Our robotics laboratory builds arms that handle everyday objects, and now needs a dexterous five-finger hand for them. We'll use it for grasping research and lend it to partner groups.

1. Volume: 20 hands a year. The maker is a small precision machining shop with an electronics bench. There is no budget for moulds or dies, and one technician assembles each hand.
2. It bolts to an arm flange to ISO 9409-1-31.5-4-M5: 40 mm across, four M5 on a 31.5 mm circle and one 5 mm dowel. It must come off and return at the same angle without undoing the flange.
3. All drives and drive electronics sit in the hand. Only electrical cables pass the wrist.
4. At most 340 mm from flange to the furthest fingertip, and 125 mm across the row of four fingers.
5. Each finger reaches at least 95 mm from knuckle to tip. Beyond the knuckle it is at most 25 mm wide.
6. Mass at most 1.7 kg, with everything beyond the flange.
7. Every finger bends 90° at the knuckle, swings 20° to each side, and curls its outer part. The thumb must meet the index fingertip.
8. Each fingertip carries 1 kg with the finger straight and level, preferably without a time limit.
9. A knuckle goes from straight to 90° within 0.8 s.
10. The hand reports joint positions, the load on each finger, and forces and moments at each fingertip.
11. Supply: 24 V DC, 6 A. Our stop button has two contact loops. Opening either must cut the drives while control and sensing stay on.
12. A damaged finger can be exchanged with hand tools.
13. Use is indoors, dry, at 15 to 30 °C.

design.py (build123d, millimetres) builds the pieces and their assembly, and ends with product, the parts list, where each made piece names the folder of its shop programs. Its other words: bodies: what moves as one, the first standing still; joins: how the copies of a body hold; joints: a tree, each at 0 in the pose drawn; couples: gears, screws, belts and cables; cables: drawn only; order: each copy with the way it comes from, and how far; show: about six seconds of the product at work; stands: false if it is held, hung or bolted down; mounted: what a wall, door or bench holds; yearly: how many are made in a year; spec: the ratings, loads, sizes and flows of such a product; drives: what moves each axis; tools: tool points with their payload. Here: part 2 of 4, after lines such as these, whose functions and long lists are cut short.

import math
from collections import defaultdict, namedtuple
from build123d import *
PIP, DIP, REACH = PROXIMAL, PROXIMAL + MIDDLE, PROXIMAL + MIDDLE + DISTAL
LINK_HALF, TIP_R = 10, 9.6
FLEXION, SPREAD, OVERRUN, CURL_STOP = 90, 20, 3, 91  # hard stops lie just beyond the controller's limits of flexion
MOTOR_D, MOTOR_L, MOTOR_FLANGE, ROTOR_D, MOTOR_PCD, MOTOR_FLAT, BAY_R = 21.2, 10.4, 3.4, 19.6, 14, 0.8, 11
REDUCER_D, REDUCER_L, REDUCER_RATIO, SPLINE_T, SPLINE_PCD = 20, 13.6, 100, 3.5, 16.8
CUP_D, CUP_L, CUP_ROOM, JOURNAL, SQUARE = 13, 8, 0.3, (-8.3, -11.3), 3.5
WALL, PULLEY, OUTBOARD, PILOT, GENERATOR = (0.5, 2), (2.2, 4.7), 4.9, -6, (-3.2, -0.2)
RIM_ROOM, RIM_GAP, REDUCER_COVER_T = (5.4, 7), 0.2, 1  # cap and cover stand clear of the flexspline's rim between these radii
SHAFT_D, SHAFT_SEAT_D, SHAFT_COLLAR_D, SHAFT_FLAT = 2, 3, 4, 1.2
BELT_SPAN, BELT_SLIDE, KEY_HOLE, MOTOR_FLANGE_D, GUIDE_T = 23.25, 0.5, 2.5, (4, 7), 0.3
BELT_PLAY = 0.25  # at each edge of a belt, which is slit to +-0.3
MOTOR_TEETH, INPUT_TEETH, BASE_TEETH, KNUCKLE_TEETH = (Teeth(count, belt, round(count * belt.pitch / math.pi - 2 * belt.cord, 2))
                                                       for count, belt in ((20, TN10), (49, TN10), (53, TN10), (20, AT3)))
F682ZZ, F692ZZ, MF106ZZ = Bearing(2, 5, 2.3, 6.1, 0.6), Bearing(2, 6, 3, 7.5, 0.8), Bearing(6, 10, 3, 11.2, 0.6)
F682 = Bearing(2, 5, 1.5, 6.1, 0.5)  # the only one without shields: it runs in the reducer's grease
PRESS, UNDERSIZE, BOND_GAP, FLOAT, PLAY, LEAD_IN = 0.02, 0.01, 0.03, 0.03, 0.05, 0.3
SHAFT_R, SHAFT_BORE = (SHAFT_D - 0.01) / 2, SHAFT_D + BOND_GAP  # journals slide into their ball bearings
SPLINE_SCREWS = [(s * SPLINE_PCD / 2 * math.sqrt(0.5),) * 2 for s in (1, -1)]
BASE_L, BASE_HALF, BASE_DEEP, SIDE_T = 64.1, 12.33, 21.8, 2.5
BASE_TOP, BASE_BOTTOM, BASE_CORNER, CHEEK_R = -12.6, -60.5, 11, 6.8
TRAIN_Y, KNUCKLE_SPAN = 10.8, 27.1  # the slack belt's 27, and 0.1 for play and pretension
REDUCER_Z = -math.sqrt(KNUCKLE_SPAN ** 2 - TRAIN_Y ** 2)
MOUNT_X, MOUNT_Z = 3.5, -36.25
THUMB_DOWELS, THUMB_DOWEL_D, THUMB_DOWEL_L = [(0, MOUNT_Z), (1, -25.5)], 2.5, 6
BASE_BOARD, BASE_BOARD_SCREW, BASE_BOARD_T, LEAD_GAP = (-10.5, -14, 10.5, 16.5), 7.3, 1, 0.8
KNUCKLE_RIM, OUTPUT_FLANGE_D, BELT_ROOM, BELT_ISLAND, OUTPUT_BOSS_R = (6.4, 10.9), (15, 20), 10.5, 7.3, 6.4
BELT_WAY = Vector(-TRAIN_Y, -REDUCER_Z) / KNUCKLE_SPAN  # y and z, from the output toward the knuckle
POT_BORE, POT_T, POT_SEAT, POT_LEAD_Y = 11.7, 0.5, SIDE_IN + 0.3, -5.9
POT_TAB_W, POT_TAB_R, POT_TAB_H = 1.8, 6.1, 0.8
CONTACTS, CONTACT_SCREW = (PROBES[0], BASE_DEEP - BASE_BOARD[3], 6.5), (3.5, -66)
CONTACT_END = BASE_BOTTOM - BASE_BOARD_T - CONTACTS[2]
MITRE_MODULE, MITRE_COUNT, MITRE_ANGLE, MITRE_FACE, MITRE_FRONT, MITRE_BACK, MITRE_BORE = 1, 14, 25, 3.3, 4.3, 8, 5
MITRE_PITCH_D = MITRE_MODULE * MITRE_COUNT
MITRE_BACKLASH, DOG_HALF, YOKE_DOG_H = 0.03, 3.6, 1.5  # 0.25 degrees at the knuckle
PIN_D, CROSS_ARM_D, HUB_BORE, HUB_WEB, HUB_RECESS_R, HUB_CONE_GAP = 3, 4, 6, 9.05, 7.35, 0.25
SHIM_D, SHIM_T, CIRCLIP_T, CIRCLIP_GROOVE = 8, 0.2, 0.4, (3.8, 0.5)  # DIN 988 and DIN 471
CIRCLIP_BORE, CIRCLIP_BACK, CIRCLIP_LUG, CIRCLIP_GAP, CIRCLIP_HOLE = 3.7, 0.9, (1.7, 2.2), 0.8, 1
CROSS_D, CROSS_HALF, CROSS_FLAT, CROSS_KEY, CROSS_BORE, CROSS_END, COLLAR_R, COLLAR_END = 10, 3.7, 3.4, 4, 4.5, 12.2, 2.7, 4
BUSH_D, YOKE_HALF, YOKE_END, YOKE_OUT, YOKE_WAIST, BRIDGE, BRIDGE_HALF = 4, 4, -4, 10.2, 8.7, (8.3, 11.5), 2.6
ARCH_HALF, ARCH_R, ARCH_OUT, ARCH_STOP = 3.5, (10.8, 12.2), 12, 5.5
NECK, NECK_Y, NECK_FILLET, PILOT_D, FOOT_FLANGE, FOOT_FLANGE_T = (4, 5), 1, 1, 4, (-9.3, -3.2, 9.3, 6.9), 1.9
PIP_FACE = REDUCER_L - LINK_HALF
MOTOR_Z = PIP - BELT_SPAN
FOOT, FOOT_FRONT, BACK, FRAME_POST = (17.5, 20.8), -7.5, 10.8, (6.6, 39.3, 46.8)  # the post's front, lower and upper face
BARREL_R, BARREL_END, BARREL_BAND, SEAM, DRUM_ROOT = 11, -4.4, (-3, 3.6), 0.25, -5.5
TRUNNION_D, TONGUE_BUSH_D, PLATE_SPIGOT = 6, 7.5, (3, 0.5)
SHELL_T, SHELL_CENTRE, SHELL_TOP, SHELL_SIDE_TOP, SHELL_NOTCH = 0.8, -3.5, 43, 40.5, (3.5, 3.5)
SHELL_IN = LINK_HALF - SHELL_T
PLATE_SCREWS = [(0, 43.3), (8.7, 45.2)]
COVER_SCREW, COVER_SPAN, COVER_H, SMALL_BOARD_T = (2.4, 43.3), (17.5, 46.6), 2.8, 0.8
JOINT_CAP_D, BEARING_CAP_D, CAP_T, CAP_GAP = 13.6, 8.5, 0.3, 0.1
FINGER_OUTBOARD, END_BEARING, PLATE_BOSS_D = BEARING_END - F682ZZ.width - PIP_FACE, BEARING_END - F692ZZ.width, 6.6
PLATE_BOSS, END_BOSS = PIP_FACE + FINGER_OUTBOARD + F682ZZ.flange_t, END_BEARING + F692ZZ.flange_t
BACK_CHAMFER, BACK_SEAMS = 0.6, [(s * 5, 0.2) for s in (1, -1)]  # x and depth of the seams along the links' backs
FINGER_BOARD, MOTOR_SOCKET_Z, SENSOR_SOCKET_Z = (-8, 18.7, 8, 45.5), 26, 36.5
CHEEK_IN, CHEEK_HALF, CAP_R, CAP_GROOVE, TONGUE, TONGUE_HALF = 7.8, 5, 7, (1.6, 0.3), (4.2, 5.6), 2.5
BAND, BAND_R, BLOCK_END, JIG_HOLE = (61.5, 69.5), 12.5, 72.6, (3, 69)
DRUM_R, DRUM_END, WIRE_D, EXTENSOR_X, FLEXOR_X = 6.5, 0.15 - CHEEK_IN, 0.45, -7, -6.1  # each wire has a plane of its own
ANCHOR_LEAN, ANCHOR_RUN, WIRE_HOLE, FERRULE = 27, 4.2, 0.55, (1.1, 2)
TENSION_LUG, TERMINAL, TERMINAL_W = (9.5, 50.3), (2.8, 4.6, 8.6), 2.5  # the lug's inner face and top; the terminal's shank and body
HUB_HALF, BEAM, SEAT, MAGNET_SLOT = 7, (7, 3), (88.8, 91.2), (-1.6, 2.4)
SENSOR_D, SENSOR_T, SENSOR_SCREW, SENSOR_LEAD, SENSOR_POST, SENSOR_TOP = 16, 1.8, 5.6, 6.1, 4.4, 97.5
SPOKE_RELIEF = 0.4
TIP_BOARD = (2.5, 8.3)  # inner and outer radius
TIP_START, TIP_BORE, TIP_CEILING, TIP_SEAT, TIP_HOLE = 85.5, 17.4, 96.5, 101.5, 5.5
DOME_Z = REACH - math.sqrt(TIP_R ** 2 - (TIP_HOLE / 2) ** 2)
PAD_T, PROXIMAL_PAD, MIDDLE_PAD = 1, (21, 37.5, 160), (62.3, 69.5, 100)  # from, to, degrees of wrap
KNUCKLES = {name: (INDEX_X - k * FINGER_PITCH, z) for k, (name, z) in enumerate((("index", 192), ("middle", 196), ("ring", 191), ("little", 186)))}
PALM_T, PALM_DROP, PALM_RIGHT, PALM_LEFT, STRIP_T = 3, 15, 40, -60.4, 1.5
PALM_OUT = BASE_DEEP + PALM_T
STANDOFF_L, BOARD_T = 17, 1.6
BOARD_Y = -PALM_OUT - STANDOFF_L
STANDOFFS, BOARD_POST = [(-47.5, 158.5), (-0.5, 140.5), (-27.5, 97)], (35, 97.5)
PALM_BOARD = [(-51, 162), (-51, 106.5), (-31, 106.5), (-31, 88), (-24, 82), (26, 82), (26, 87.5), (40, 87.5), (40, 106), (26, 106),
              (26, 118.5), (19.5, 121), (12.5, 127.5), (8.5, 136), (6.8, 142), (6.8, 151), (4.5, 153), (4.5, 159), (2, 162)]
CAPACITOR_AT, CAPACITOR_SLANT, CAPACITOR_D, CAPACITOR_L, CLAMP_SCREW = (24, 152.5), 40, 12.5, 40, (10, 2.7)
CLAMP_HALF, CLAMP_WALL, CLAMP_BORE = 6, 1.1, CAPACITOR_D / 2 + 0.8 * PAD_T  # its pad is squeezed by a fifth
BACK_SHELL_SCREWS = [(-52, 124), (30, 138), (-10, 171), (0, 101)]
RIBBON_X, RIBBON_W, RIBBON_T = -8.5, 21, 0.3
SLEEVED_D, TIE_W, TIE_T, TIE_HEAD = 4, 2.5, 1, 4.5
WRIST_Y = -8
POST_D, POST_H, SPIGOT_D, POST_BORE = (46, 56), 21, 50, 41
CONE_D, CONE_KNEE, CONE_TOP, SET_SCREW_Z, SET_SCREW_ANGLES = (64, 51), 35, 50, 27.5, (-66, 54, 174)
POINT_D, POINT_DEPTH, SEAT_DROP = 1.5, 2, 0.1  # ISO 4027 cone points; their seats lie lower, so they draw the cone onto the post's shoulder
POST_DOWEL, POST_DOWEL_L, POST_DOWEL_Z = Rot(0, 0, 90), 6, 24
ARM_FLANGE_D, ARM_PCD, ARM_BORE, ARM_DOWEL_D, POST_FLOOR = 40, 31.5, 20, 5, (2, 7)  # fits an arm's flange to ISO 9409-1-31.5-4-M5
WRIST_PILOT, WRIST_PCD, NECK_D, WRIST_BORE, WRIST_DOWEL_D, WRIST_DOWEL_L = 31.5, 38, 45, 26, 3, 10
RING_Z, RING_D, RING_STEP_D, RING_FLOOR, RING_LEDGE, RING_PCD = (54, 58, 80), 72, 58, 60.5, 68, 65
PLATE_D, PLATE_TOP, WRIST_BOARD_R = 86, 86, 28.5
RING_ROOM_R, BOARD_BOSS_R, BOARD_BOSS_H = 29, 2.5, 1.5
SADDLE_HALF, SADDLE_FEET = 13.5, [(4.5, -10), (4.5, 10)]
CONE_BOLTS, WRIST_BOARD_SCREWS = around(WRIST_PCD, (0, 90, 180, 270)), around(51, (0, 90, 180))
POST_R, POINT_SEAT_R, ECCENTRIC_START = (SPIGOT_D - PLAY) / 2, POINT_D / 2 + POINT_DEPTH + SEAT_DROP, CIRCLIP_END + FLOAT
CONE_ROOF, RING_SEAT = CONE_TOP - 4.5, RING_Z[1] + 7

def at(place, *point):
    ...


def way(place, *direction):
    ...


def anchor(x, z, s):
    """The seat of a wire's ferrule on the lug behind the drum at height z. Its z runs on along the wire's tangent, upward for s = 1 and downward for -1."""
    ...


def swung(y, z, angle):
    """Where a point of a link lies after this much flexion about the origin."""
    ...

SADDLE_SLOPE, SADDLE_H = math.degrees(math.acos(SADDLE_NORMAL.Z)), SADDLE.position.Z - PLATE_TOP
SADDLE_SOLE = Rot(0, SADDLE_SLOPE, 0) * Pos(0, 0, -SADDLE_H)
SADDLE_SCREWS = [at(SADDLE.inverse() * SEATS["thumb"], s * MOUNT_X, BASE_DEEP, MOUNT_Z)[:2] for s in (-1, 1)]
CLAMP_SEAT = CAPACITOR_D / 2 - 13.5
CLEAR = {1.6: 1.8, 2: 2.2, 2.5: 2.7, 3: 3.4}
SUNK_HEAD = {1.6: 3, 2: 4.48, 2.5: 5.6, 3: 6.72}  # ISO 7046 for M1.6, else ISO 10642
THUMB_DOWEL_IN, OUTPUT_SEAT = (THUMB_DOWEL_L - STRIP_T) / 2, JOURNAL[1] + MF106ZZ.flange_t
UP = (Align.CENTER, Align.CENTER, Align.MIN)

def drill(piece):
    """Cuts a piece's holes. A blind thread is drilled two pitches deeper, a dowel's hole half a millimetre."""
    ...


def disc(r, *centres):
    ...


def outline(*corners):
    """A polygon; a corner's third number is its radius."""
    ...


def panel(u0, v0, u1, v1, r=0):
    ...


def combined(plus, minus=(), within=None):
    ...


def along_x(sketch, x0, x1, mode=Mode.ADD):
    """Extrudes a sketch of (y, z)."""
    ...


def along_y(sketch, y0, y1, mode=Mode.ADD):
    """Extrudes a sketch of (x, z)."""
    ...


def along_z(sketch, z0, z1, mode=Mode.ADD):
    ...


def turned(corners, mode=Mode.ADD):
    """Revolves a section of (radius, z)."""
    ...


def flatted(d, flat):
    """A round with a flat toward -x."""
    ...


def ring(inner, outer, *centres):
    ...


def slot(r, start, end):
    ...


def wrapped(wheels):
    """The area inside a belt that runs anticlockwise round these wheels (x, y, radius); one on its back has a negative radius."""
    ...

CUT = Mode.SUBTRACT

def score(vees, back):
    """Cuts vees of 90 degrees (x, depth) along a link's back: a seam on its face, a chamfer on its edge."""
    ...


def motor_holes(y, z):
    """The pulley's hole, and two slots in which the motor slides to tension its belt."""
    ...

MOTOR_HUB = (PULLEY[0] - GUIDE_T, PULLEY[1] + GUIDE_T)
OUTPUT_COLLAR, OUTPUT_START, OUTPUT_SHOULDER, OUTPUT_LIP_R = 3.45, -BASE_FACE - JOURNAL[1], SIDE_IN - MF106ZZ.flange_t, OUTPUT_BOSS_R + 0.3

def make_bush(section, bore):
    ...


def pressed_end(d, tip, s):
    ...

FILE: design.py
def make_arched_bracket():
    """Keeps the yoke's arms from opening. Its post lies on a flat of the cross shaft, so it follows flexion but not spread.
    Its heel and toe meet the base frame, and stop the knuckle at each end."""
    inside = YOKE_OUT + 0.1
    room = combined([disc(ARCH_R[0] + 0.1), panel(-inside, 0, inside, 13)], within=panel(-inside, -13, inside, 13))
    heel = outline((0, 0), (0, -ARCH_R[1]), swung(ARCH_STOP, BASE_TOP, OVERRUN), swung(0, -ARCH_R[1], 55))
    toe = outline((-inside, 2.2), (-ARCH_OUT, 2.2), swung(-ARCH_STOP, BASE_TOP, -FLEXION - OVERRUN), (-inside, 6.2))
    with BuildPart() as bracket:
        along_x(combined([disc(ARCH_R[1]), heel], [room], within=panel(-ARCH_OUT, -13, ARCH_OUT, 3.7)), -ARCH_HALF, ARCH_HALF)
        along_x(toe, -ARCH_HALF, ARCH_HALF)
        along_x(panel(-2.2, -ARCH_R[0] - 0.5, 2.2, -CROSS_KEY), -ARCH_HALF, ARCH_HALF)
        fillet([e for e in bracket.edges().filter_by(Axis.X) if abs(abs(e.center().Y) - 2.2) < 0.01 and e.center().Z < -9], 1.7)
        drill("arched_bracket")
    return bracket.part


# ---------------------------------------------------------------- finger
def anchor_lug(z):
    """Each slope stands square to the wire that comes out of it."""
    return outline(*(at(anchor(0, z, s), 0, y, 0)[1:] for s, y in ((1, -2.1), (1, 0.9), (-1, 0.9), (-1, -2.1))))


def cap_groove(r, z):
    """Sets off a joint's round cap from the link's flank."""
    return ring(r, r + CAP_GROOVE[0], (0, z))


def make_proximal_frame():
    bay, wall = disc(BAY_R, (0, MOTOR_Z)), [PIP_FACE + u for u in WALL]
    plate_seat, (post_front, post_bottom, post_top) = PIP_FACE + OUTBOARD, FRAME_POST
    sweep_of_tongue = Pos(0, PIP) * outline(swung(TONGUE_HALF, 0, -OVERRUN), swung(TONGUE_HALF, 14, -OVERRUN), (-14, 14),
                                            swung(-TONGUE_HALF, 14, CURL_STOP), swung(-TONGUE_HALF, 0, CURL_STOP))
    with BuildPart() as frame:
        along_z(combined([disc(SHELL_IN - 0.1, (0, SHELL_CENTRE)), panel(-SHELL_IN, SHELL_CENTRE, SHELL_IN, BACK)], within=panel(-11, FOOT_FRONT, 11, BACK)), *FOOT)
        along_x(combined([disc(BARREL_R - SEAM, (0, PIP)), panel(-5, 41, BACK, PIP)], [bay]), BARREL_END, wall[1])
        along_x(disc(BARREL_R, (0, PIP)), *BARREL_BAND)
        along_x(sweep_of_tongue, *wall, CUT)  # the ends of the barrel's rim stop the middle link
        along_x(disc(8, (0, PIP)), DRUM_ROOT, BARREL_END)
        along_x(combined([disc(DRUM_R, (0, PIP)), anchor_lug(PIP)]), DRUM_END, BARREL_END)
        along_x(disc(MF106ZZ.flange / 2 + 0.2, (0, PIP)), DRUM_END, PIP_FACE + OUTPUT_SEAT, CUT)
        along_x(outline((FOOT_FRONT, FOOT[0]), (BACK, FOOT[0]), (BACK, 44), (-5, 44), (-5, 41.5), (-9.3, 36, 3), (-9.3, 24), (FOOT_FRONT, FOOT[1])), PIP_FACE, wall[1])
        along_x(panel(post_front, post_bottom, BACK, post_top), -SHELL_IN, SHELL_IN)  # post for shell, cover and bearing plate
        along_x(panel(post_front - 1, post_bottom, post_front + 0.4, post_top), wall[1], LINK_HALF, CUT)  # way for the motor belt
        along_x(panel(TENSION_LUG[0], post_top, BACK, TENSION_LUG[1]), -SHELL_IN, BARREL_END)  # lug for the wire screw
        along_x(combined([panel(6, SHELL_TOP, 11, 48), disc(PLATE_SPIGOT[0] / 2 + 1.55, PLATE_SCREWS[1])]), plate_seat, LINK_HALF, CUT)
        along_x(disc((PLATE_SPIGOT[0] - PRESS) / 2, *PLATE_SCREWS), wall[1], plate_seat + PLATE_SPIGOT[1])  # these enter the bearing plate and locate it
        along_x(combined([bay, panel(-12, 20, 12, post_bottom), panel(-12, 20, -5, 42)], within=panel(-15, FOOT[1], 15, 50)), -LINK_HALF, wall[0], CUT)
        along_x(motor_holes(0, MOTOR_Z), *wall, CUT)
        along_x(disc(REDUCER_D / 2, (0, PIP)), PIP_FACE - SPLINE_T, LINK_HALF, CUT)
        along_x(disc(CUP_D / 2 + CUP_ROOM, (0, PIP)), PIP_FACE - CUP_L - CUP_ROOM, PIP_FACE, CUT)
        drill("proximal_frame")
    return frame.part


TRUNNION_R, CAP_BORE, REDUCER_CAP_R = (TRUNNION_D - FLOAT) / 2, SHAFT_COLLAR_D + 0.4, (REDUCER_D - PRESS) / 2
REDUCER_CAP = [(TRUNNION_R - 0.15, WALL[1]), (TRUNNION_R, WALL[1] - LEAD_IN), (TRUNNION_R, WALL[0]), (REDUCER_CAP_R, WALL[0]), (REDUCER_CAP_R, 0)]


def make_reducer_cap():
    """Shuts the finger's reducer."""
    with BuildPart() as cap:
        turned([*REDUCER_CAP, (CAP_BORE / 2, 0), (CAP_BORE / 2, WALL[1])])
        along_z(ring(*RIM_ROOM), 0, RIM_GAP, CUT)
        drill("reducer_cap")
    return cap.part


TONGUE_BUSH = [*pressed_end(TONGUE_BUSH_D + PRESS, TONGUE[0], 1), (TONGUE_BUSH_D / 2 + PRESS, TONGUE[1])]  # twice as tight, since it has no flange


def make_tongue_bush():
    return make_bush(TONGUE_BUSH, TRUNNION_D)


def bearing_plate_outline():
    return combined([disc(6.9, (0, PIP)), outline((-4, 40.8, 1.5), (6.2, 40.8, 1), (6.2, 43.15), (BACK, 43.15), (BACK, 47.5, 2), (6.3, PIP + 2.8), (-6.75, PIP - 1.4))])


def make_bearing_plate():
    with BuildPart() as plate:
        along_x(bearing_plate_outline(), PIP_FACE + OUTBOARD, LINK_HALF)
        along_x(disc(PLATE_BOSS_D / 2, (0, PIP)), PLATE_BOSS, LINK_HALF)
        drill("bearing_plate")
    return plate.part


def make_joint_cap(d=JOINT_CAP_D):
    """The plain round cap over a joint's shaft end."""
    with BuildPart() as cap:
        along_z(disc(d / 2), 0, CAP_T)
    return cap.part


def make_bearing_cap():
    return make_joint_cap(BEARING_CAP_D)


SHELL_SIDE = [(SHELL_CENTRE, FOOT[0]), (BACK, FOOT[0]), (BACK, SHELL_TOP), (6.6, SHELL_TOP),
              (6.6, SHELL_SIDE_TOP), (SHELL_CENTRE, SHELL_SIDE_TOP)]
# Degrees to each side: of its full height, and of the cut that clears the knuckle belt, for which its two skirts are left off
SHELL_BROW, SHELL_GAP = 72, 55


def sector(half_angle, centre_y, r=30):
    return outline((0, centre_y), *((r * math.sin(math.radians(a)), centre_y - r * math.cos(math.radians(a))) for a in (-half_angle, 0, half_angle)))


def make_proximal_shell():
    centre = (0, SHELL_CENTRE)
    with BuildPart() as shell:
        along_z(combined([disc(LINK_HALF, centre)], [disc(SHELL_IN, centre)], panel(-11, -15, 11, SHELL_CENTRE)), FOOT[0], SHELL_SIDE_TOP)
        along_z(sector(SHELL_GAP, SHELL_CENTRE), *FOOT, CUT)
        along_z(combined([disc(LINK_HALF, centre)], [disc(SHELL_IN, centre)], sector(SHELL_BROW, SHELL_CENTRE)), SHELL_SIDE_TOP, SHELL_TOP)
        along_y(panel(-SHELL_NOTCH[0] / 2, SHELL_TOP - SHELL_NOTCH[1], SHELL_NOTCH[0] / 2, SHELL_TOP), -15, -10, CUT)
        for s in (1, -1):
            along_x(outline(*SHELL_SIDE), s * SHELL_IN, s * LINK_HALF)
        drill("proximal_shell")
    return shell.part


def make_back_cover():
    x0, z0, x1, z1 = FINGER_BOARD
    roof = BACK + COVER_H - 0.8
    with BuildPart() as cover:
        along_y(panel(-LINK_HALF, COVER_SPAN[0], LINK_HALF, COVER_SPAN[1], 1.5), BACK, BACK + COVER_H)
        chamfer(cover.faces().sort_by(Axis.Y)[-1].edges(), BACK_CHAMFER)
        score(BACK_SEAMS, BACK + COVER_H)
        along_y(panel(x0 - 1, z0 - 0.2, x1 + 1, z1 + 0.2, 1.5), BACK, roof, CUT)  # leads pass round the board's edge
        along_y(outline((-4.8, z1 + 0.2), (-4.8, 41, 2), (4.8, 41, 2), (4.8, z1 + 0.2)), BACK + SMALL_BOARD_T, roof)  # boss that clamps the board
        along_y(panel(3, 17, 6, 19), BACK, roof, CUT)  # way for the knuckle cable
        drill("back_cover")
    return cover.part


LINK_VEES, CHEEK_VEES = [*BACK_SEAMS, (LINK_HALF, BACK_CHAMFER)], [(-LINK_HALF, BACK_CHAMFER)]


def make_middle_link():
    crown, channel = (0, BAND_R - LINK_HALF), [(4, 65), (2.2, 67.4), (2.2, 69.6), (4.3, BLOCK_END)]
    reliefs = disc(1.6, *((s * (TONGUE_HALF + 1.55), PIP + 10.9) for s in (1, -1)))
    with BuildPart() as link:
        along_z(combined([disc(BAND_R, crown)], within=panel(-CHEEK_IN, -11, LINK_HALF, -CHEEK_HALF)), *BAND)
        along_z(panel(-CHEEK_IN, -CHEEK_HALF, LINK_HALF, LINK_HALF), BAND[0], BLOCK_END)
        along_x(combined([disc(BARREL_R + 0.3, (0, PIP)), reliefs]), -LINK_HALF, TONGUE[1] + 0.3, CUT)
        along_x(combined([disc(CHEEK_HALF, (0, PIP)), panel(-TONGUE_HALF, PIP, TONGUE_HALF, PIP + 12)]), TONGUE[0], TONGUE[1] + 0.3)
        along_x(Pos(0, PIP) * wrapped([(0, 0, 8.2), (*swung(0, -BELT_SPAN, -CURL_STOP), 4)]), TONGUE[1], LINK_HALF, CUT)  # room for the pulley, and for its belt at full curl
        along_x(combined([disc(CHEEK_HALF, (0, DIP)), panel(-CHEEK_HALF, BLOCK_END, CHEEK_HALF, DIP)]), CHEEK_IN, LINK_HALF)
        along_x(disc(F692ZZ.flange / 2, (0, DIP)), END_BOSS, CHEEK_IN)
        score(LINK_VEES, LINK_HALF)
        along_x(cap_groove(CHEEK_HALF + 0.2, DIP), LINK_HALF - CAP_GROOVE[1], LINK_HALF, CUT)
        along_x(outline(*channel, *((-y, z) for y, z in channel[::-1])), -CHEEK_IN, -3.6, CUT)  # for the crossed wires and the sensor cable
        drill("middle_link")
    return link.part


def make_drive_cheek():
    shape = combined([disc(CAP_R, (0, PIP)), disc(CHEEK_HALF, (0, DIP)), panel(-CHEEK_HALF, PIP, CHEEK_HALF, DIP),
                      outline((0, 58), (CHEEK_HALF, 59), (LINK_HALF, 63, 2), (LINK_HALF, BLOCK_END, 2), (CHEEK_HALF, 76), (0, 76))])
    with BuildPart() as cheek:
        along_x(shape, -LINK_HALF, -CHEEK_IN)
        along_x(combined([cap_groove(CAP_R + 0.2, PIP), cap_groove(CHEEK_HALF + 0.2, DIP)]), -LINK_HALF, CAP_GROOVE[1] - LINK_HALF, CUT)
        score(CHEEK_VEES, LINK_HALF)
        along_x(disc(F692ZZ.flange / 2, (0, DIP)), -CHEEK_IN, -END_BOSS)
        along_x(disc(OUTPUT_COLLAR, (0, PIP)), -CHEEK_IN, PIP_FACE + JOURNAL[1])
        along_x(panel(-SQUARE / 2, PIP - SQUARE / 2, SQUARE / 2, PIP + SQUARE / 2), -LINK_HALF, 0, CUT)
        drill("drive_cheek")
    return cheek.part


MAGNET_D, MAGNET_T = 9, 3


def make_distal_link():
    """Wire drum, gauged beam for the joint torque, and seat of the fingertip sensor."""
    x0, x1 = MAGNET_SLOT
    heel = Pos(0, DIP) * outline((0, 0), (1, -6), swung(4.7, BLOCK_END - DIP, OVERRUN + 1), (6, -1))  # it meets the middle link, and spares the wire an overload
    with BuildPart() as link:
        along_x(disc(DRUM_R, (0, DIP)), DRUM_END, HUB_HALF)
        along_x(anchor_lug(DIP), DRUM_END, FLEXOR_X + 0.9)
        along_x(heel, x1, HUB_HALF)
        for s in (1, -1):
            along_x(disc(F692ZZ.flange / 2 + 0.25, (0, DIP)), s * (END_BEARING - 0.2), s * CHEEK_IN, CUT)
        along_x(disc(1.5, (0, DIP)), -END_BEARING, END_BEARING)
        along_z(panel(-BEAM[0] / 2, -BEAM[1] / 2, BEAM[0] / 2, BEAM[1] / 2), DIP, SEAT[0])
        along_z(panel(-HUB_HALF, -3, HUB_HALF, 3), *SEAT)
        along_y(outline((x0, 72), (x1, 72), (x1, DIP + 5.3, 1.3), (x0, DIP + 5.3, 1.3)), -7, 7, CUT)  # slot for the magnet and the angle sensor's lead
        drill("distal_link")
    return link.part


def make_sensor_body():
    """Elastic body of the six-axis sensor: a post on three gauged spokes, which stand clear of seat and board."""
    with BuildPart() as body:
        along_z(disc(SENSOR_D / 2), SEAT[1], SEAT[1] + SENSOR_T)
        along_z(disc(4.35), SEAT[1] + SENSOR_T - SPOKE_RELIEF, SENSOR_TOP, CUT)
        along_z(disc((SENSOR_POST - PLAY) / 2), SEAT[1], SENSOR_TOP)
        along_z(disc(4.35), SEAT[1], SEAT[1] + SPOKE_RELIEF, CUT)
        with BuildSketch(Plane.XY.offset(SEAT[1])):
            for start in (0, 120, 240):
                SlotArc(Edge.make_circle(3.4, start_angle=start, end_angle=start + 60), 1.7)
        extrude(amount=SENSOR_T, mode=CUT)
        drill("sensor_body")
    return body.part


def make_fingertip():
    with BuildPart() as tip:
        with BuildSketch(Plane.XZ):
            with BuildLine():
                inside = Polyline((TIP_HOLE / 2, REACH), (TIP_HOLE / 2, TIP_SEAT), (CLEAR[2] / 2, TIP_SEAT), (CLEAR[2] / 2, SENSOR_TOP), (SENSOR_POST / 2, SENSOR_TOP),
                                  (SENSOR_POST / 2, TIP_CEILING), (TIP_BORE / 2, TIP_CEILING), (TIP_BORE / 2, TIP_START), (TIP_R, TIP_START), (TIP_R, DOME_Z))
                RadiusArc(inside @ 1, inside @ 0, -TIP_R)
            make_face()
        revolve(axis=Axis.Z)
        drill("fingertip")
    return tip.part


def make_pad(r, centre_y, z0, z1, wrap):
    with BuildPart() as pad:
        along_z(combined([disc(r + PAD_T, (0, centre_y))], [disc(r, (0, centre_y))], sector(wrap / 2, centre_y)), z0, z1)
    return pad.part


def make_proximal_pad():
    return make_pad(LINK_HALF, SHELL_CENTRE, *PROXIMAL_PAD)


def make_middle_pad():
    return make_pad(BAND_R, BAND_R - LINK_HALF, *MIDDLE_PAD)


# ---------------------------------------------------------------- palm and wrist
def knuckle_line(drop):
    """The palm's stepped upper edge, from the index finger to the little finger."""
    index, middle, ring, little = (z - drop for _, z in KNUCKLES.values())
    return [(PALM_RIGHT, index, 2), (11.5, index, 3.5), (5.5, middle, 2), (-8, middle, 2), (-11, ring, 3.5), (-32, ring, 2), (-37, little, 3.5), (PALM_LEFT, little, 2)]


def make_palm_plate():
    shape = outline(*knuckle_line(PALM_DROP), (PALM_LEFT, 126, 10), (-55, 108, 6), (-39, 104, 4), (-39, PLATE_TOP), (-21, PLATE_TOP), (-21, 107, 8), (-13, 118), (12, 139.5, 8), (PALM_RIGHT, 139.5, 3))
    with BuildPart() as plate:
        along_y(shape, -PALM_OUT, -BASE_DEEP)
        along_y(panel(-39, PLATE_TOP, -21, PLATE_TOP + 8), -BASE_DEEP, 5 - BASE_DEEP)
        along_y(outline((-13, 166, 2), (15, 166, 2), (1, 180, 4)), -PALM_OUT, 0, CUT)  # triangular window
        along_y(panel(-15, 132, -5, 145, 3.5), -PALM_OUT, 0, CUT)  # way for the middle finger's harness
        along_y(panel(-50, 114, -24, 133, 5), -PALM_OUT, 0, CUT)
        drill("palm_plate")
    return plate.part


def make_back_plate():
    shape = outline(*knuckle_line(PALM_DROP), (PALM_LEFT, 113, 10), (-27, 97, 4), (-27, PLATE_TOP), (27, PLATE_TOP), (27, 97, 4), (PALM_RIGHT, 122, 10))
    with BuildPart() as plate:
        along_y(shape, BASE_DEEP, PALM_OUT)
        along_y(panel(-18, PLATE_TOP, 18, PLATE_TOP + 8), BASE_DEEP - 5, BASE_DEEP)
        along_y(outline((-39, 143, 4), (-39, 131, 4), (-9, 131, 4), (-9, 143, 4)), 0, PALM_OUT, CUT)
        along_y(outline((-32, 118, 4), (-24, 107, 4), (22, 107, 4), (26, 121, 4), (-8, 125, 4), (-13, 118, 4)), 0, PALM_OUT, CUT)
        along_y(panel(-4, 141, 19, 153, 4), 0, PALM_OUT, CUT)
        drill("back_plate")
    return plate.part


# Back of the hand: height, left edge, right edge, crown
BACK_ROWS = [(89, -26, 26, 5), (113, -51, 35, 8), (137, -60, 39, 9), (160, -47, 39, 8), (176, -12, 36, 5)]
BACK_WALL = 1.5


def back_section(z, x0, x1, crown, wall):
    with BuildSketch(Plane.XY.offset(z)) as sketch:
        with Locations(((x0 + x1) / 2, PALM_OUT - 1)):
            Ellipse((x1 - x0) / 2 - 2 * wall, crown + 1 - wall)
    return sketch.sketch


def make_back_shell():
    with BuildPart() as room:
        loft([back_section(*row, BACK_WALL) for row in BACK_ROWS])
        along_z(panel(-70, 0, 50, 50), BACK_ROWS[0][0] + BACK_WALL, BACK_ROWS[-1][0] - BACK_WALL, Mode.INTERSECT)
        along_y(disc(3.8, *BACK_SHELL_SCREWS), 0, 50, CUT)
    with BuildPart() as shell:
        loft([back_section(*row, 0) for row in BACK_ROWS])
        add(room.part, mode=CUT)
        along_y(panel(-70, 80, 50, 190), 0, PALM_OUT, CUT)
        along_y(disc(1.25, *BACK_SHELL_SCREWS), 0, 50, CUT)
        along_y(disc(2.3, *BACK_SHELL_SCREWS), PALM_OUT + 2.2, 50, CUT)
    return shell.part


def make_thumb_saddle():
    rise = math.tan(math.radians(SADDLE_SLOPE))
    toe, top = (1 - SADDLE_H) / rise, SADDLE_H + 10
    corners = [(toe, 0), (11, 0), (11, top), (10 / rise, top), (toe, 1)]
    with BuildPart() as saddle:
        along_y(outline(*(at(SADDLE_SOLE, x, 0, z)[::2] for x, z in corners)), -SADDLE_HALF, SADDLE_HALF)
        with BuildSketch(Plane.XY.offset(-PALM_T)):
            SlotCenterPoint((0, 0), tuple(SADDLE_SCREWS[0]), 5.6)
        extrude(amount=-20, mode=CUT)
        drill("thumb_saddle")
    return saddle.part


CONTACT_STRIP = (-6.5, CONTACT_END - 1, 6.5, THUMB_DOWELS[1][1] + 3.5)


def make_contact_strip():
    """Lies between the thumb and its saddle, and carries the thumb's contact block"""
    holes = [slot(CLEAR[2.5] / 2 + 0.1, (MOUNT_X, MOUNT_Z), (-MOUNT_X, MOUNT_Z)), disc(THUMB_DOWEL_D / 2 + 0.1, *THUMB_DOWELS),
             disc(CLEAR[2] / 2 + 0.1, *((s * CONTACT_SCREW[0], CONTACT_SCREW[1]) for s in (1, -1)))]
    with BuildPart() as strip:
        along_z(combined([panel(*CONTACT_STRIP, 1.5)], holes), 0, STRIP_T)
    return strip.part


def make_board_post():
    with BuildPart() as post:
        along_z(panel(-4, -4, 4, 4, 1), 0, BOARD_POST[1] - PLATE_TOP + 3.5)
        drill("board_post")
    return post.part


def make_capacitor_clamp():
    """z is the capacitor's axis."""
    outside = CLAMP_BORE + CLAMP_WALL
    hook = combined([disc(outside)], within=panel(-9, -9, 9, -1.5))
    leg = outline((0, -outside), (6, -outside), (7.4, CLAMP_SEAT), (13.2, CLAMP_SEAT, 0.5), (13.2, CAPACITOR_D / 2), (CLAMP_BORE, CAPACITOR_D / 2), (CLAMP_BORE, 0), (0, 0))
    with BuildPart() as clamp:
        along_z(combined([hook, leg], [disc(CLAMP_BORE)]), -CLAMP_HALF, CLAMP_HALF)
        drill("capacitor_clamp")
    return clamp.part


CLAMP_PAD = (CLAMP_BORE - PAD_T, 0, -CLAMP_HALF, CLAMP_HALF, 140)


def make_clamp_pad():
    return make_pad(*CLAMP_PAD)


def make_wrist_plate():
    front = BOARD_Y - WRIST_Y
    with BuildPart() as plate:
        along_z(combined([disc(PLATE_D / 2), panel(20, front + 0.5, 39.5, -10, 2)], [panel(-50, -50, 50, front + 0.5)]), RING_Z[2], PLATE_TOP)
        along_z(outline((-18, -20, 6), (20, -20, 6), (25, 0, 6), (9, 28.5, 6), (-18, 19.5, 6)), RING_Z[2], PLATE_TOP, CUT)  # room for the thumb's base
        drill("wrist_plate")
    return plate.part


RING_SECTION = [(WRIST_PILOT / 2, RING_Z[0]), (RING_STEP_D / 2 - 1.5, RING_Z[0]), (RING_STEP_D / 2, RING_Z[0] + 1.5), (RING_STEP_D / 2, RING_Z[1]), (RING_D / 2 - 1, RING_Z[1]),
                (RING_D / 2, RING_Z[1] + 1), (RING_D / 2, RING_Z[2]), (RING_ROOM_R, RING_Z[2]), (RING_ROOM_R, RING_LEDGE), (22.5, RING_LEDGE), (22.5, RING_FLOOR), (WRIST_PILOT / 2, RING_FLOOR)]
RING_WINDOWS = [(-20, 25, 65), (-12, 14, 61)]  # from x, to x, sill


def board_clearance():
    """Where the wrist board has air under it: everywhere but on the bosses of its three screws."""
    with BuildSketch() as sketch:
        add(combined([disc(RING_ROOM_R)], [slot(BOARD_BOSS_R, (x, y), (2 * x, 2 * y)) for x, y in WRIST_BOARD_SCREWS]))
        fillet([v for v in sketch.vertices() if math.hypot(v.X, v.Y) > WRIST_BOARD_R], 2.6)
    return sketch.sketch


def make_wrist_ring():
    with BuildPart() as ring:
        turned(RING_SECTION)
        along_z(board_clearance(), RING_LEDGE - BOARD_BOSS_H, RING_LEDGE, CUT)
        for x0, x1, sill in RING_WINDOWS:
            along_z(panel(x0, -45, x1, -8, 5.5), sill, RING_Z[2], CUT)
        drill("wrist_ring")
    return ring.part


SPIGOT_R = (WRIST_PILOT - PLAY) / 2
NECK_SECTION = [(WRIST_BORE / 2, CONE_TOP - 3), (SPIGOT_R - 0.5, CONE_TOP - 3), (SPIGOT_R, CONE_TOP - 2.5), (SPIGOT_R, CONE_TOP), (NECK_D / 2, CONE_TOP), (NECK_D / 2, RING_Z[0]),
                (SPIGOT_R, RING_Z[0]), (SPIGOT_R, RING_Z[0] + 2.5), (SPIGOT_R - 0.5, RING_Z[0] + 3), (WRIST_BORE / 2, RING_Z[0] + 3)]


def make_wrist_neck():
    with BuildPart() as neck:
        turned(NECK_SECTION)
        drill("wrist_neck")
    return neck.part


CONE_SECTION = [(SPIGOT_D / 2 + 0.5, POST_H), (CONE_D[0] / 2 - 0.5, POST_H), (CONE_D[0] / 2, POST_H + 0.5), (CONE_D[0] / 2, CONE_KNEE), (CONE_D[1] / 2, CONE_TOP),
                (WRIST_PILOT / 2 + 0.5, CONE_TOP), (WRIST_PILOT / 2, CONE_TOP - 0.5), (WRIST_PILOT / 2, CONE_ROOF), (SPIGOT_D / 2, CONE_ROOF), (SPIGOT_D / 2, POST_H + 0.5)]


DOWEL_SLOT, DOWEL_SLOT_END = [at(POST_DOWEL, POST_BORE / 2 + r, 0, 0)[:2] for r in (0, POST_DOWEL_L)], POST_DOWEL_Z + 2


def make_wrist_cone():
    with BuildPart() as cone:
        turned(CONE_SECTION)
        along_z(slot((WRIST_DOWEL_D + FLOAT) / 2, *DOWEL_SLOT), POST_H, DOWEL_SLOT_END, CUT)
        drill("wrist_cone")
    return cone.part


POST_SECTION = [(ARM_FLANGE_D / 2 + 0.5, 0), (POST_D[0] / 2, 0), (POST_D[1] / 2, POST_H), (POST_R, POST_H), (POST_R, CONE_KNEE - 1), (POST_R - 0.6, CONE_KNEE), (POST_BORE / 2, CONE_KNEE),
                (POST_BORE / 2, POST_FLOOR[1]), (ARM_BORE / 2, POST_FLOOR[1]), (ARM_BORE / 2, POST_FLOOR[0]), (ARM_FLANGE_D / 2, POST_FLOOR[0]), (ARM_FLANGE_D / 2, 0.5)]


def make_post():
    """Bolted to an arm or a bench fixture, it clocks the hand by a dowel and locks it by three seats for the cone's set screws."""
    with BuildPart() as post:
        turned(POST_SECTION)
        drill("post")
    return post.part


# ---------------------------------------------------------------- bare boards; the parts stand on +z
def make_board(shape, thickness, holes, d):
    with BuildPart() as board:
        along_z(combined([shape], [disc(d / 2, *holes)]), 0, thickness)
    return board.part


def make_palm_board():
    return make_board(outline(*((x, z, 1) for x, z in PALM_BOARD)), BOARD_T, [*STANDOFFS, BOARD_POST], CLEAR[2])


def make_wrist_board():
    return make_board(disc(WRIST_BOARD_R), BOARD_T, WRIST_BOARD_SCREWS, CLEAR[2])

def make_base_board():
    return make_board(panel(*BASE_BOARD, 1), BASE_BOARD_T, [(s * BASE_BOARD_SCREW, 0) for s in (1, -1)], CLEAR[1.6])


def make_finger_board():
    return make_board(panel(*FINGER_BOARD, 1.5), SMALL_BOARD_T, [(s * COVER_SCREW[0], COVER_SCREW[1]) for s in (1, -1)], CLEAR[1.6])


def make_tip_board():
    return make_board(combined([disc(TIP_BOARD[1])], [disc(TIP_BOARD[0]), disc(1.1, (0, SENSOR_LEAD))]), SMALL_BOARD_T, [(s * SENSOR_SCREW, 0) for s in (1, -1)], CLEAR[1.6])


# ---------------------------------------------------------------- bought parts
MOTOR_BACK = WALL[0] - MOTOR_L


def make_motor_stator():
    with BuildPart() as stator:
        turned([(1.05, WALL[0]), (MOTOR_D / 2, WALL[0]), (MOTOR_D / 2, WALL[0] - MOTOR_FLANGE), (7.8, WALL[0] - MOTOR_FLANGE), (7.8, MOTOR_BACK + 1.2), (1.05, MOTOR_BACK + 1.2)])
        along_z(disc(0.8, (0, MOTOR_PCD / 2), (0, -MOTOR_PCD / 2)), WALL[0] - 3.1, WALL[0], CUT)
    return stator.part


def make_motor_rotor():
    rim, r, shaft = WALL[0] - MOTOR_FLANGE - 0.3, ROTOR_D / 2, (SHAFT_D - BOND_GAP) / 2
    with BuildPart() as rotor:
        turned([(0, PULLEY[1]), (0, MOTOR_BACK), (r - 0.6, MOTOR_BACK), (r, MOTOR_BACK + 0.6), (r, rim), (8, rim), (8, MOTOR_BACK + 0.9), (shaft, MOTOR_BACK + 0.9), (shaft, PULLEY[1] - 0.3), (shaft - 0.3, PULLEY[1])])
        along_z(panel(-2, -2, BOND_GAP / 2 - MOTOR_FLAT, 2), MOTOR_HUB[0], PULLEY[1], CUT)
    return rotor.part


def make_circular_spline():
    r, bore = (REDUCER_D - UNDERSIZE) / 2, CUP_D / 2 + PLAY
    with BuildPart() as spline:
        turned([(bore, 0), (r, 0), (r, LEAD_IN - SPLINE_T), (r - LEAD_IN, -SPLINE_T), (bore, -SPLINE_T)])
        along_z(disc(CLEAR[1.6] / 2, *((-u, v) for u, v in SPLINE_SCREWS)), -SPLINE_T, 0, CUT)
    return spline.part


def make_flexspline():
    r, floor, seat, seat_r = CUP_D / 2, PILOT - F682.flange_t, PILOT - F682.width, (F682.outside - UNDERSIZE) / 2
    with BuildPart() as cup:
        turned([(r, 0), (r, -CUP_L), (OUTPUT_COLLAR, -CUP_L), (OUTPUT_COLLAR, JOURNAL[0]), (MF106ZZ.bore / 2, JOURNAL[0]), (MF106ZZ.bore / 2, JOURNAL[1] + LEAD_IN),
                (MF106ZZ.bore / 2 - LEAD_IN, JOURNAL[1]), (0, JOURNAL[1]), (0, seat - 0.4), (seat_r, seat - 0.4), (seat_r, floor), (r - 0.3, floor), (r - 0.3, 0)])
        half = (SQUARE + PRESS) / 2
        along_z(panel(-half, -half, half, half, LEAD_IN + PRESS), -REDUCER_L, JOURNAL[1])
        chamfer(cup.faces().sort_by(Axis.Z)[0].edges(), LEAD_IN)
    return cup.part


def make_ring(inside, outside, z0, z1):
    with BuildPart() as part:
        along_z(ring(inside / 2, outside / 2), z0, z1)
    return part.part


def make_wave_generator():
    with BuildPart() as generator:
        along_z(combined([disc(CUP_D / 2 - 0.35)], [flatted(SHAFT_SEAT_D, SHAFT_FLAT)]), *GENERATOR)
    return generator.part


def raceway(b, gap):
    r, middle = (b.bore + b.outside) / 4 + gap, b.width / 2
    return [(r, b.width), (r, middle + 0.2 + gap), (r + 0.3, middle + 0.2 + gap), (r + 0.3, middle - 0.2 - gap), (r, middle - 0.2 - gap), (r, 0)]


def make_outer_ring(b):
    """The flanged face lies on z = 0."""
    with BuildPart() as ring:
        turned([*raceway(b, 0.03), (b.flange / 2, 0), (b.flange / 2, b.flange_t), (b.outside / 2, b.flange_t), (b.outside / 2, b.width)])
    return ring.part


def make_inner_ring(b):
    with BuildPart() as ring:
        turned([*raceway(b, -0.03), (b.bore / 2, 0), (b.bore / 2, b.width)])
    return ring.part


def make_belt(driven, driver, place, z0, z1):
    outside, inside = (wrapped([(0, 0, driven.outside / 2 + t), (*place, driver.outside / 2 + t)]) for t in (driven.belt.back, 0))
    with BuildPart() as belt:
        along_z(combined([outside], [inside]), z0 + BELT_PLAY, z1 - BELT_PLAY)
    return belt.part


def make_motor_belt(driven=INPUT_TEETH):
    return make_belt(driven, MOTOR_TEETH, (BELT_SPAN, 0), *PULLEY)


def make_knuckle_belt():
    """Its x and y are the base's y and z."""
    return make_belt(KNUCKLE_TEETH, KNUCKLE_TEETH, (TRAIN_Y, REDUCER_Z), *KNUCKLE_RIM)


def mitre_flank(height, side):
    """A point on an involute flank of the tooth gap on +x, at this height over the pitch cone. It lies in the plane that touches the back cone."""
    back_r, angle, lean = MITRE_PITCH_D / math.sqrt(2), math.radians(MITRE_ANGLE), math.sqrt(0.5)
    roll = math.acos(min(back_r * math.cos(angle) / (back_r + height), 1))
    half_gap = ((math.pi * MITRE_MODULE + MITRE_BACKLASH) / 4 / back_r + math.tan(roll) - roll - math.tan(angle) + angle) / lean
    r, z = MITRE_PITCH_D / 2 + height * lean, MITRE_PITCH_D / 2 - height * lean
    return Vector(r * math.cos(half_gap), side * r * math.sin(half_gap), z) * (MITRE_PITCH_D / (r * math.cos(half_gap) + z))


def make_mitre_gear(bore=MITRE_BORE, dogs=HUB_WEB - MITRE_BACK):
    """The pitch cone's apex is the origin, and a tooth gap lies on +x. Two dogs of this height on its back carry its torque."""
    m, pitch_r = MITRE_MODULE, MITRE_PITCH_D / 2
    toe, lean, back_r = 1 - MITRE_FACE / (pitch_r * math.sqrt(2)), math.sqrt(0.5), 2 * pitch_r - MITRE_BACK
    tip, root = (pitch_r + m * lean, pitch_r - m * lean), (pitch_r - 1.6 * m * lean, pitch_r + 1.6 * m * lean)
    heights = [m * h for h in (-1.25, -0.8, -0.4, 0, 0.4, 0.8, 1.15)]
    gap = [mitre_flank(h, s) for s in (1, -1) for h in heights[::s]]
    cutter = Solid.make_loft([Wire.make_polygon([p * k for p in gap]) for k in (toe - 0.1, 1.05)], ruled=True)
    with BuildPart() as gear:
        turned([(0, MITRE_FRONT), (3.3, MITRE_FRONT), (root[0] * toe, root[1] * toe), (tip[0] * toe, tip[1] * toe), tip, (back_r, MITRE_BACK), (0, MITRE_BACK)])
        with PolarLocations(0, MITRE_COUNT):
            add(cutter, mode=CUT)
        for s in (1, -1) if dogs else ():
            along_z(combined([disc(back_r - 0.1)], within=panel(-DOG_HALF, s * (YOKE_HALF + UNDERSIZE / 2), DOG_HALF, s * back_r)), MITRE_BACK, MITRE_BACK + dogs)
        along_z(disc(bore / 2), 0, MITRE_BACK, CUT)
    return gear.part


def make_yoke_gear():
    return make_mitre_gear(BUSH_D, YOKE_DOG_H)


def make_idler_gear():
    return make_mitre_gear(BUSH_D, 0)


def make_circlip():
    """At its free size, which grips the groove's floor. Its gap lies toward -x."""
    inner, (wide, high) = CIRCLIP_BORE / 2, CIRCLIP_LUG
    half, reach, across = CIRCLIP_GAP / 2, inner + high, (CIRCLIP_GAP + wide) / 2
    holes = disc(CIRCLIP_HOLE / 2, *((-math.sqrt((reach - CIRCLIP_HOLE) ** 2 - across ** 2), s * across) for s in (1, -1)))
    with BuildPart() as circlip:
        along_z(combined([disc(inner + 0.8 * CIRCLIP_BACK, (0.2 * CIRCLIP_BACK, 0)), panel(-2 * reach, -half - wide, -0.6 * inner, half + wide)],
                         [disc(inner), panel(-2 * reach, -half, 0, half), holes], disc(reach)), 0, CIRCLIP_T)
    return circlip.part


def make_potentiometer_track():
    """The hub's recess centres it on the gear's axis, wherever the eccentric stands. Its sprung tab slides without play in a slot of the cheek, and keeps it from turning.
    Its x and y are the base's y and z."""
    face = ring(POT_BORE / 2, HUB_RECESS_R - FLOAT / 2)
    tab = Rot(0, 0, math.degrees(math.atan2(BELT_WAY.Y, BELT_WAY.X))) * panel(POT_TAB_R, -POT_TAB_W / 2, HUB_RECESS_R - 0.2, POT_TAB_W / 2)
    with BuildPart() as track:
        along_z(face, -POT_T, 0)
        along_z(tab, 0, POT_TAB_H)
    return track.part


def make_block(w, d, h, bore=0):
    with BuildPart() as block:
        Box(w, d, h, align=UP)
        if bore:
            Cylinder(bore / 2, h, align=UP, mode=CUT)
    return block.part


INSERT_Z, INSERT_END = CONTACT_SCREW[1] - CONTACT_END, CONTACTS[1] / 2 - 4.3


def make_contact_block():
    with BuildPart() as block:
        Box(*CONTACTS, align=UP)
        along_y(disc(1, (CONTACT_SCREW[0], INSERT_Z), (-CONTACT_SCREW[0], INSERT_Z)), INSERT_END, CONTACTS[1] / 2, CUT)
    return block.part


def make_wire_terminal():
    """Its shank is swaged on the wire, and its square body is tapped for the wire screw."""
    shank, body, end = TERMINAL
    half = TERMINAL_W / 2
    with BuildPart() as terminal:
        along_z(ring(WIRE_D / 2, FERRULE[0] / 2), shank, body)
        along_z(panel(-half, -half, half, half), body, end)
        along_z(disc(0.8), end - 3, end, CUT)
    return terminal.part


def make_capacitor():
    r = CAPACITOR_D / 2
    with BuildPart() as can:
        turned([(0, 0), (r, 0, 0.8), (r, CAPACITOR_L - 4), (r - 0.6, CAPACITOR_L - 3), (r, CAPACITOR_L - 2), (r, CAPACITOR_L, 0.8), (0, CAPACITOR_L)])
    return can.part


def make_ribbon_socket():
    """Its mouth is at y = 0 and faces -y."""
    with BuildPart() as socket:
        along_z(panel(-RIBBON_W / 2 - 2, 0, RIBBON_W / 2 + 2, 6), 0, 2)
        along_z(panel(-RIBBON_W / 2, 0, RIBBON_W / 2, 3), 1 - RIBBON_T / 2 + PRESS, 1 + RIBBON_T / 2 - PRESS, CUT)
    return socket.part


SOCKET, PLUG = (10.75, 4.5, 4), (8.25, 4.8, 2.4)


def plug_section(extra=0):
    """A rib on its upper side keys it."""
    half, low, high = PLUG[0] / 2 + extra, (SOCKET[2] - PLUG[2]) / 2 - extra, (SOCKET[2] + PLUG[2]) / 2 + extra
    return combined([panel(-half, low, half, high), panel(-1, low, 1, high + 0.4)])


def make_harness_socket():
    """Its mouth faces -y."""
    with BuildPart() as socket:
        Box(*SOCKET, align=UP)
        along_y(plug_section(), -SOCKET[1], 1, CUT)
    return socket.part


def make_harness_plug():
    with BuildPart() as plug:
        along_y(plug_section(PRESS), 1 - PLUG[1], 1)
    return plug.part


RIBBON_TOP, RIBBON_END = (BOARD_Y - BOARD_T - 1, 82.5), (WRIST_Y - 16, RING_LEDGE + BOARD_T + 1)


def make_ribbon():
    (y0, z0), (y1, z1) = RIBBON_TOP, RIBBON_END
    with BuildPart() as ribbon:
        with BuildLine(Plane.YZ) as path:
            FilletPolyline((y0, z0 + 3), (y0, z0 - 1.5), (y0 - 2, z0 - 5), (y0 - 2, 65.5), (y0 + 5, 65.5), (y0 + 7, z1), (y1 + 3, z1), radius=3)
        with BuildSketch(Plane((0, y0, z0 + 3))):
            Rectangle(RIBBON_W, RIBBON_T)
        sweep(path=path.line)
    return ribbon.part


def make_cable_tie():
    """Pulled tight on a harness, and its tail cut off."""
    r, half = SLEEVED_D / 2, TIE_HEAD / 2
    with BuildPart() as tie:
        along_z(ring(r, r + TIE_T), -TIE_W / 2, TIE_W / 2)
        along_x(panel(-half, -half, half, half, 0.8), r + 0.2, r + TIE_HEAD)
    return tie.part


def make_standoff():
    with BuildPart() as standoff:
        with BuildSketch():
            RegularPolygon(2, 6, major_radius=False)
        extrude(amount=STANDOFF_L)
        along_z(disc(1), -2.8, 0)
        along_z(disc(1), STANDOFF_L - 5, STANDOFF_L, CUT)
    return standoff.part


def make_dowel(length, r=SHAFT_R):
    with BuildPart() as dowel:
        Cylinder(r, length, align=UP)
        chamfer(dowel.edges().filter_by(GeomType.CIRCLE), 0.2)
    return dowel.part


def make_screw(standard, d, length):
    """The bearing face, or the top of a head's cone or of a set screw, is z = 0."""
    r, shank = d / 2, [(0, -length), (d / 2 - 0.2, -length), (d / 2, 0.2 - length)]
    with BuildPart() as screw:
        if standard == "ISO4762":
            head, key, top = {1.6: 3, 2: 3.8, 2.5: 4.5, 3: 5.5}[d] / 2, {1.6: 1.5, 2: 1.5, 2.5: 2, 3: 2.5}[d], d
            turned(shank + [(r, 0), (head, 0), (head, top - 0.15), (head - 0.15, top), (0, top)])
        elif standard == "ISO7045":
            key, top = 0, round(0.8 * d, 1)
            turned(shank + [(r, 0), (d, 0), (d, 0.45 * top), (0.6 * d, top), (0, top)])
        elif standard == "ISO7046":
            key, top = 0, 0.3  # its rim stands proud, so that its cone ends within a thin sheet
            turned(shank + [(r, r - SUNK_HEAD[d] / 2), (SUNK_HEAD[d] / 2, 0), (SUNK_HEAD[d] / 2, top), (0, top)])
        elif standard == "ISO10642":
            key, top = {2: 1.3, 2.5: 1.5, 3: 2}[d], 0
            turned(shank + [(r, r - SUNK_HEAD[d] / 2), (SUNK_HEAD[d] / 2, 0), (0, 0)])
        else:
            key, top = r, 0
            turned([(0, -length), (POINT_D / 2, -length), (r, r - POINT_D / 2 - length), (r, 0), (0, 0)])
        with BuildSketch(Plane.XY.offset(top)):
            if key:
                RegularPolygon(key / 2, 6, major_radius=False)
            else:
                Rectangle(d, 0.4)
                Rectangle(0.4, d)
        extrude(amount=-0.45 * d, mode=CUT)
    return screw.part


# ---------------------------------------------------------------- where each copy stands, what it moves with, and how it goes in
# The socket screws of the modules are of class 12.9. Every screw in metal goes in with removable thread lock.
SCREWS = {
    "Motor screw": ("ISO4762", 1.6, 4), "Spline screw": ("ISO4762", 1.6, 6), "Side screw": ("ISO10642", 2, 6),
    "Shell screw": ("ISO7046", 1.6, 4), "Plate screw": ("ISO7045", 1.6, 4), "Sensor screw": ("ISO4762", 1.6, 5), "Tip screw": ("ISO4762", 2, 8),
    "Wire screw": ("ISO4762", 1.6, 4), "Vernier screw": ("ISO7046", 1.6, 2.2), "Module screw": ("ISO10642", 2.5, 8), "Saddle screw": ("ISO4762", 2.5, 10), "Foot screw": ("ISO10642", 3, 10),
    "Ring screw": ("ISO4762", 2.5, 20), "Neck screw": ("ISO4762", 3, 8), "Wrist screw": ("ISO4762", 3, 10), "Cone screw": ("ISO4027", 6, 10),
    "Board screw": ("ISO7045", 2, 5), "Clamp screw": ("ISO4762", 2.5, 16), "Finger screw": ("ISO10642", 2, 5), "Ledge screw": ("ISO7045", 2, 6),
}
places, bodies, groups = defaultdict(list), defaultdict(list, palm=[]), []
joins, joints, couples, drives, tools, cables = [], [], [], [], [], []
TO_X, TO_Y, OVER = Rot(0, 90, 0), Rot(-90, 0, 0), Rot(180, 0, 0)  # they lay a piece's z along +x, +y and -z
FROM_X, FROM_Y = Rot(0, -90, 0), Rot(90, 0, 0)


class Group:
    """Pieces that are put together in turn."""

    def __init__(self, name):
        self.name, self.steps = name, []

    def copy(self, piece, place, body):
        places[piece].append(place)
        bodies[body].append(f"{piece}-{len(places[piece])}")
        return bodies[body][-1]

    def step(self, names, direction, travel=30):
        self.steps.append({"put": names, "from": direction, "travel": travel} if direction else {"put": names, "in_place": "threaded"})

    def put(self, piece, place, body, side=(0, 0, 1), travel=30, **fast):
        """side: the way it comes from, in its own frame. fast: the copy that it is joined to, by the join's word."""
        name = self.copy(piece, place, body)
        self.step([name], side and way(place, *side), travel)
        joins.extend([name, other, how] for how, other in fast.items())
        return name

    def screws(self, piece, spots):
        self.step([self.copy(piece, place, body) for place, body in spots], way(spots[0][0], 0, 0, 1), SCREWS[piece][2] + 4)

    def bearing(self, size, place, housing, housing_body, shaft_body):
        """Presses a bearing home against its flange, and gives its inner ring. Its shaft slides in, up to a shoulder."""
        outer, inner = self.copy(f"{size} outer ring", place, housing_body), self.copy(f"{size} inner ring", place, shaft_body)
        self.step([outer, inner], way(place, 0, 0, -1), 10)
        joins.append([outer, housing, "press"])
        return inner

    def take(self, group, direction, travel=40):
        groups.append({"group": group.name, "steps": group.steps})
        self.step(["@" + group.name], direction, travel)


def hinge(name, on, moves, place, axis=(0, 0, 1), span=None):
    joints.append({"name": name, "type": "hinge", "on": on, "moves": moves, "at": at(place, 0, 0, 0), "axis": way(place, *axis), **({"range": span} if span else {})})


def fit_flexspline(group, place, frame, body, output, turn=0):
    """Its pulley or cheek is pressed on next, while the cup is empty and an anvil stands on its floor."""
    group.bearing("MF106ZZ", place * Pos(0, 0, JOURNAL[1]), frame, body, output)
    return group.put("Flexspline", place * Rot(0, 0, turn), output)


def fit_reducer(group, name, place, cup, body, output, capped=False):
    """place: z is the reducer's axis, x points to the motor. Gives flexspline, wave generator and input shaft."""
    group.bearing("F682", place * Pos(0, 0, PILOT) * OVER, cup, output, f"{name} input")
    spline = group.put("Circular spline", place, body)
    bench = Group(f"{name} wave generator")  # bonded against the shaft's collar and cured before it goes in
    shaft = bench.put("Input shaft" if capped else "Base shaft", place, f"{name} input")
    generator = bench.put("Wave generator", place, f"{name} input", (0, 0, -1), glue=shaft)
    group.take(bench, way(place, 0, 0, 1))
    if capped:
        group.put("Reducer cap", place, body)
    group.screws("Spline screw", [(place * Pos(-u, v, WALL[0] * capped), body) for u, v in SPLINE_SCREWS])
    if not capped:
        group.put("Reducer cover", place, body, glue=spline)
    return cup, generator, shaft


def flanged(name, pulley, flange, place, body, rim):
    """Gives a pulley, and the group of it and its two flanges."""
    bench = Group(name)
    wheel = bench.put(pulley, place, body)
    for z, s in ((rim[0] - GUIDE_T, -1), (rim[1], 1)):
        bench.put(flange, place * Pos(0, 0, z), body, (0, 0, s), 5, stake=wheel)
    return wheel, bench


def fit_motor(group, name, place, body, joint, teeth, cup, generator, shaft):
    """Motor, pulleys and belt. Flats drive the pulleys, and retaining compound keeps them on. Gives the motor's two parts."""
    shaft_body, rotor_body, motor = f"{name} input", f"{name} rotor", place * Pos(BELT_SPAN, 0, 0)
    pulley_piece, belt_piece = ("Base pulley", "Base belt") if teeth == BASE_TEETH else ("Input pulley", "Motor belt")
    wheel = group.put(pulley_piece, place, shaft_body, glue=shaft)
    bench = Group(f"{name} motor")
    stator, rotor = bench.copy("Motor stator", motor, body), bench.copy("Motor rotor", motor, rotor_body)
    bench.step([stator, rotor], way(motor, 0, 0, 1))
    pinion, with_flanges = flanged(f"{name} motor pulley", "Motor pulley", "Motor flange", motor, rotor_body, PULLEY)
    bench.take(with_flanges, way(motor, 0, 0, 1), 10)
    joins.append([pinion, rotor, "glue"])
    group.take(bench, way(motor, 0, 0, -1), 30)
    group.screws("Motor screw", [(motor * Pos(0, s * MOTOR_PCD / 2, WALL[1]), body) for s in (1, -1)])
    belt = group.put(belt_piece, place, body, None)
    hinge(shaft_body, body, shaft_body, place)
    hinge(rotor_body, body, rotor_body, motor)
    couples.append({"follows": shaft_body, "drive": joint, "ratio": -REDUCER_RATIO, "between": [generator, cup], "unit": True})
    couples.append({"follows": rotor_body, "drive": shaft_body, "ratio": teeth.count / MOTOR_TEETH.count, "between": [pinion, wheel], "belt": belt})
    return [stator, rotor]


def cable(d, finish, *points):
    """points: (body, place, x, y, z) along its way, and its direction there if that is given."""
    spots = [Vector(at(place, *p[:3])) for _, place, *p in points]
    ways = [((spots[min(k + 1, len(spots) - 1)] - p).normalized() if k < len(spots) - 1 else Vector()) + ((p - spots[k - 1]).normalized() if k else Vector()) for k, p in enumerate(spots)]
    cables.append({"d": d, "finish": finish, "through": [[body, list(spot), way(place, *p[3:]) if p[3:] else list(w.normalized())] for (body, place, *p), spot, w in zip(points, spots, ways)]})


def round_drum(body, place, x, z, r, sense, *angles):
    """Points of a cable that lies on the drum at height z. Angles count from the top toward the palm; sense is 1 if it runs that way."""
    return [(body, place * Pos(x, 0, z) * Rot(a, 0, 0), 0, 0, r, 0, -sense, 0) for a in angles]


def on(body, place, *points):
    return [(body, place, *point) for point in points]


def bent(z, angle):
    return Pos(0, 0, z) * Rot(angle, 0, 0) * Pos(0, 0, -z)


MOTOR_TORQUE, MOTOR_PEAK, MOTOR_RPM, EFFICIENCY = 0.0032, 0.0075, 6000, 0.75  # the peak is that of the drivers' limit of 0.33 A
FINGER_RATIO = REDUCER_RATIO * INPUT_TEETH.count / MOTOR_TEETH.count
KNUCKLE_RATIO = REDUCER_RATIO * BASE_TEETH.count / MOTOR_TEETH.count
GAUGE, GAUGE_Z = (3, 1.8, 0.15), (BRIDGE[1] + FOOT[0] - FOOT_FLANGE_T) / 2


def drive(joint, motor, ratio, motors=1, **more):
    gain = ratio * motors * EFFICIENCY
    drives.append({"joint": joint, "by": motor, "rated": round(MOTOR_TORQUE * gain, 2), "peak": round(MOTOR_PEAK * gain, 2), "speed": round(MOTOR_RPM * 6 / ratio), **more})
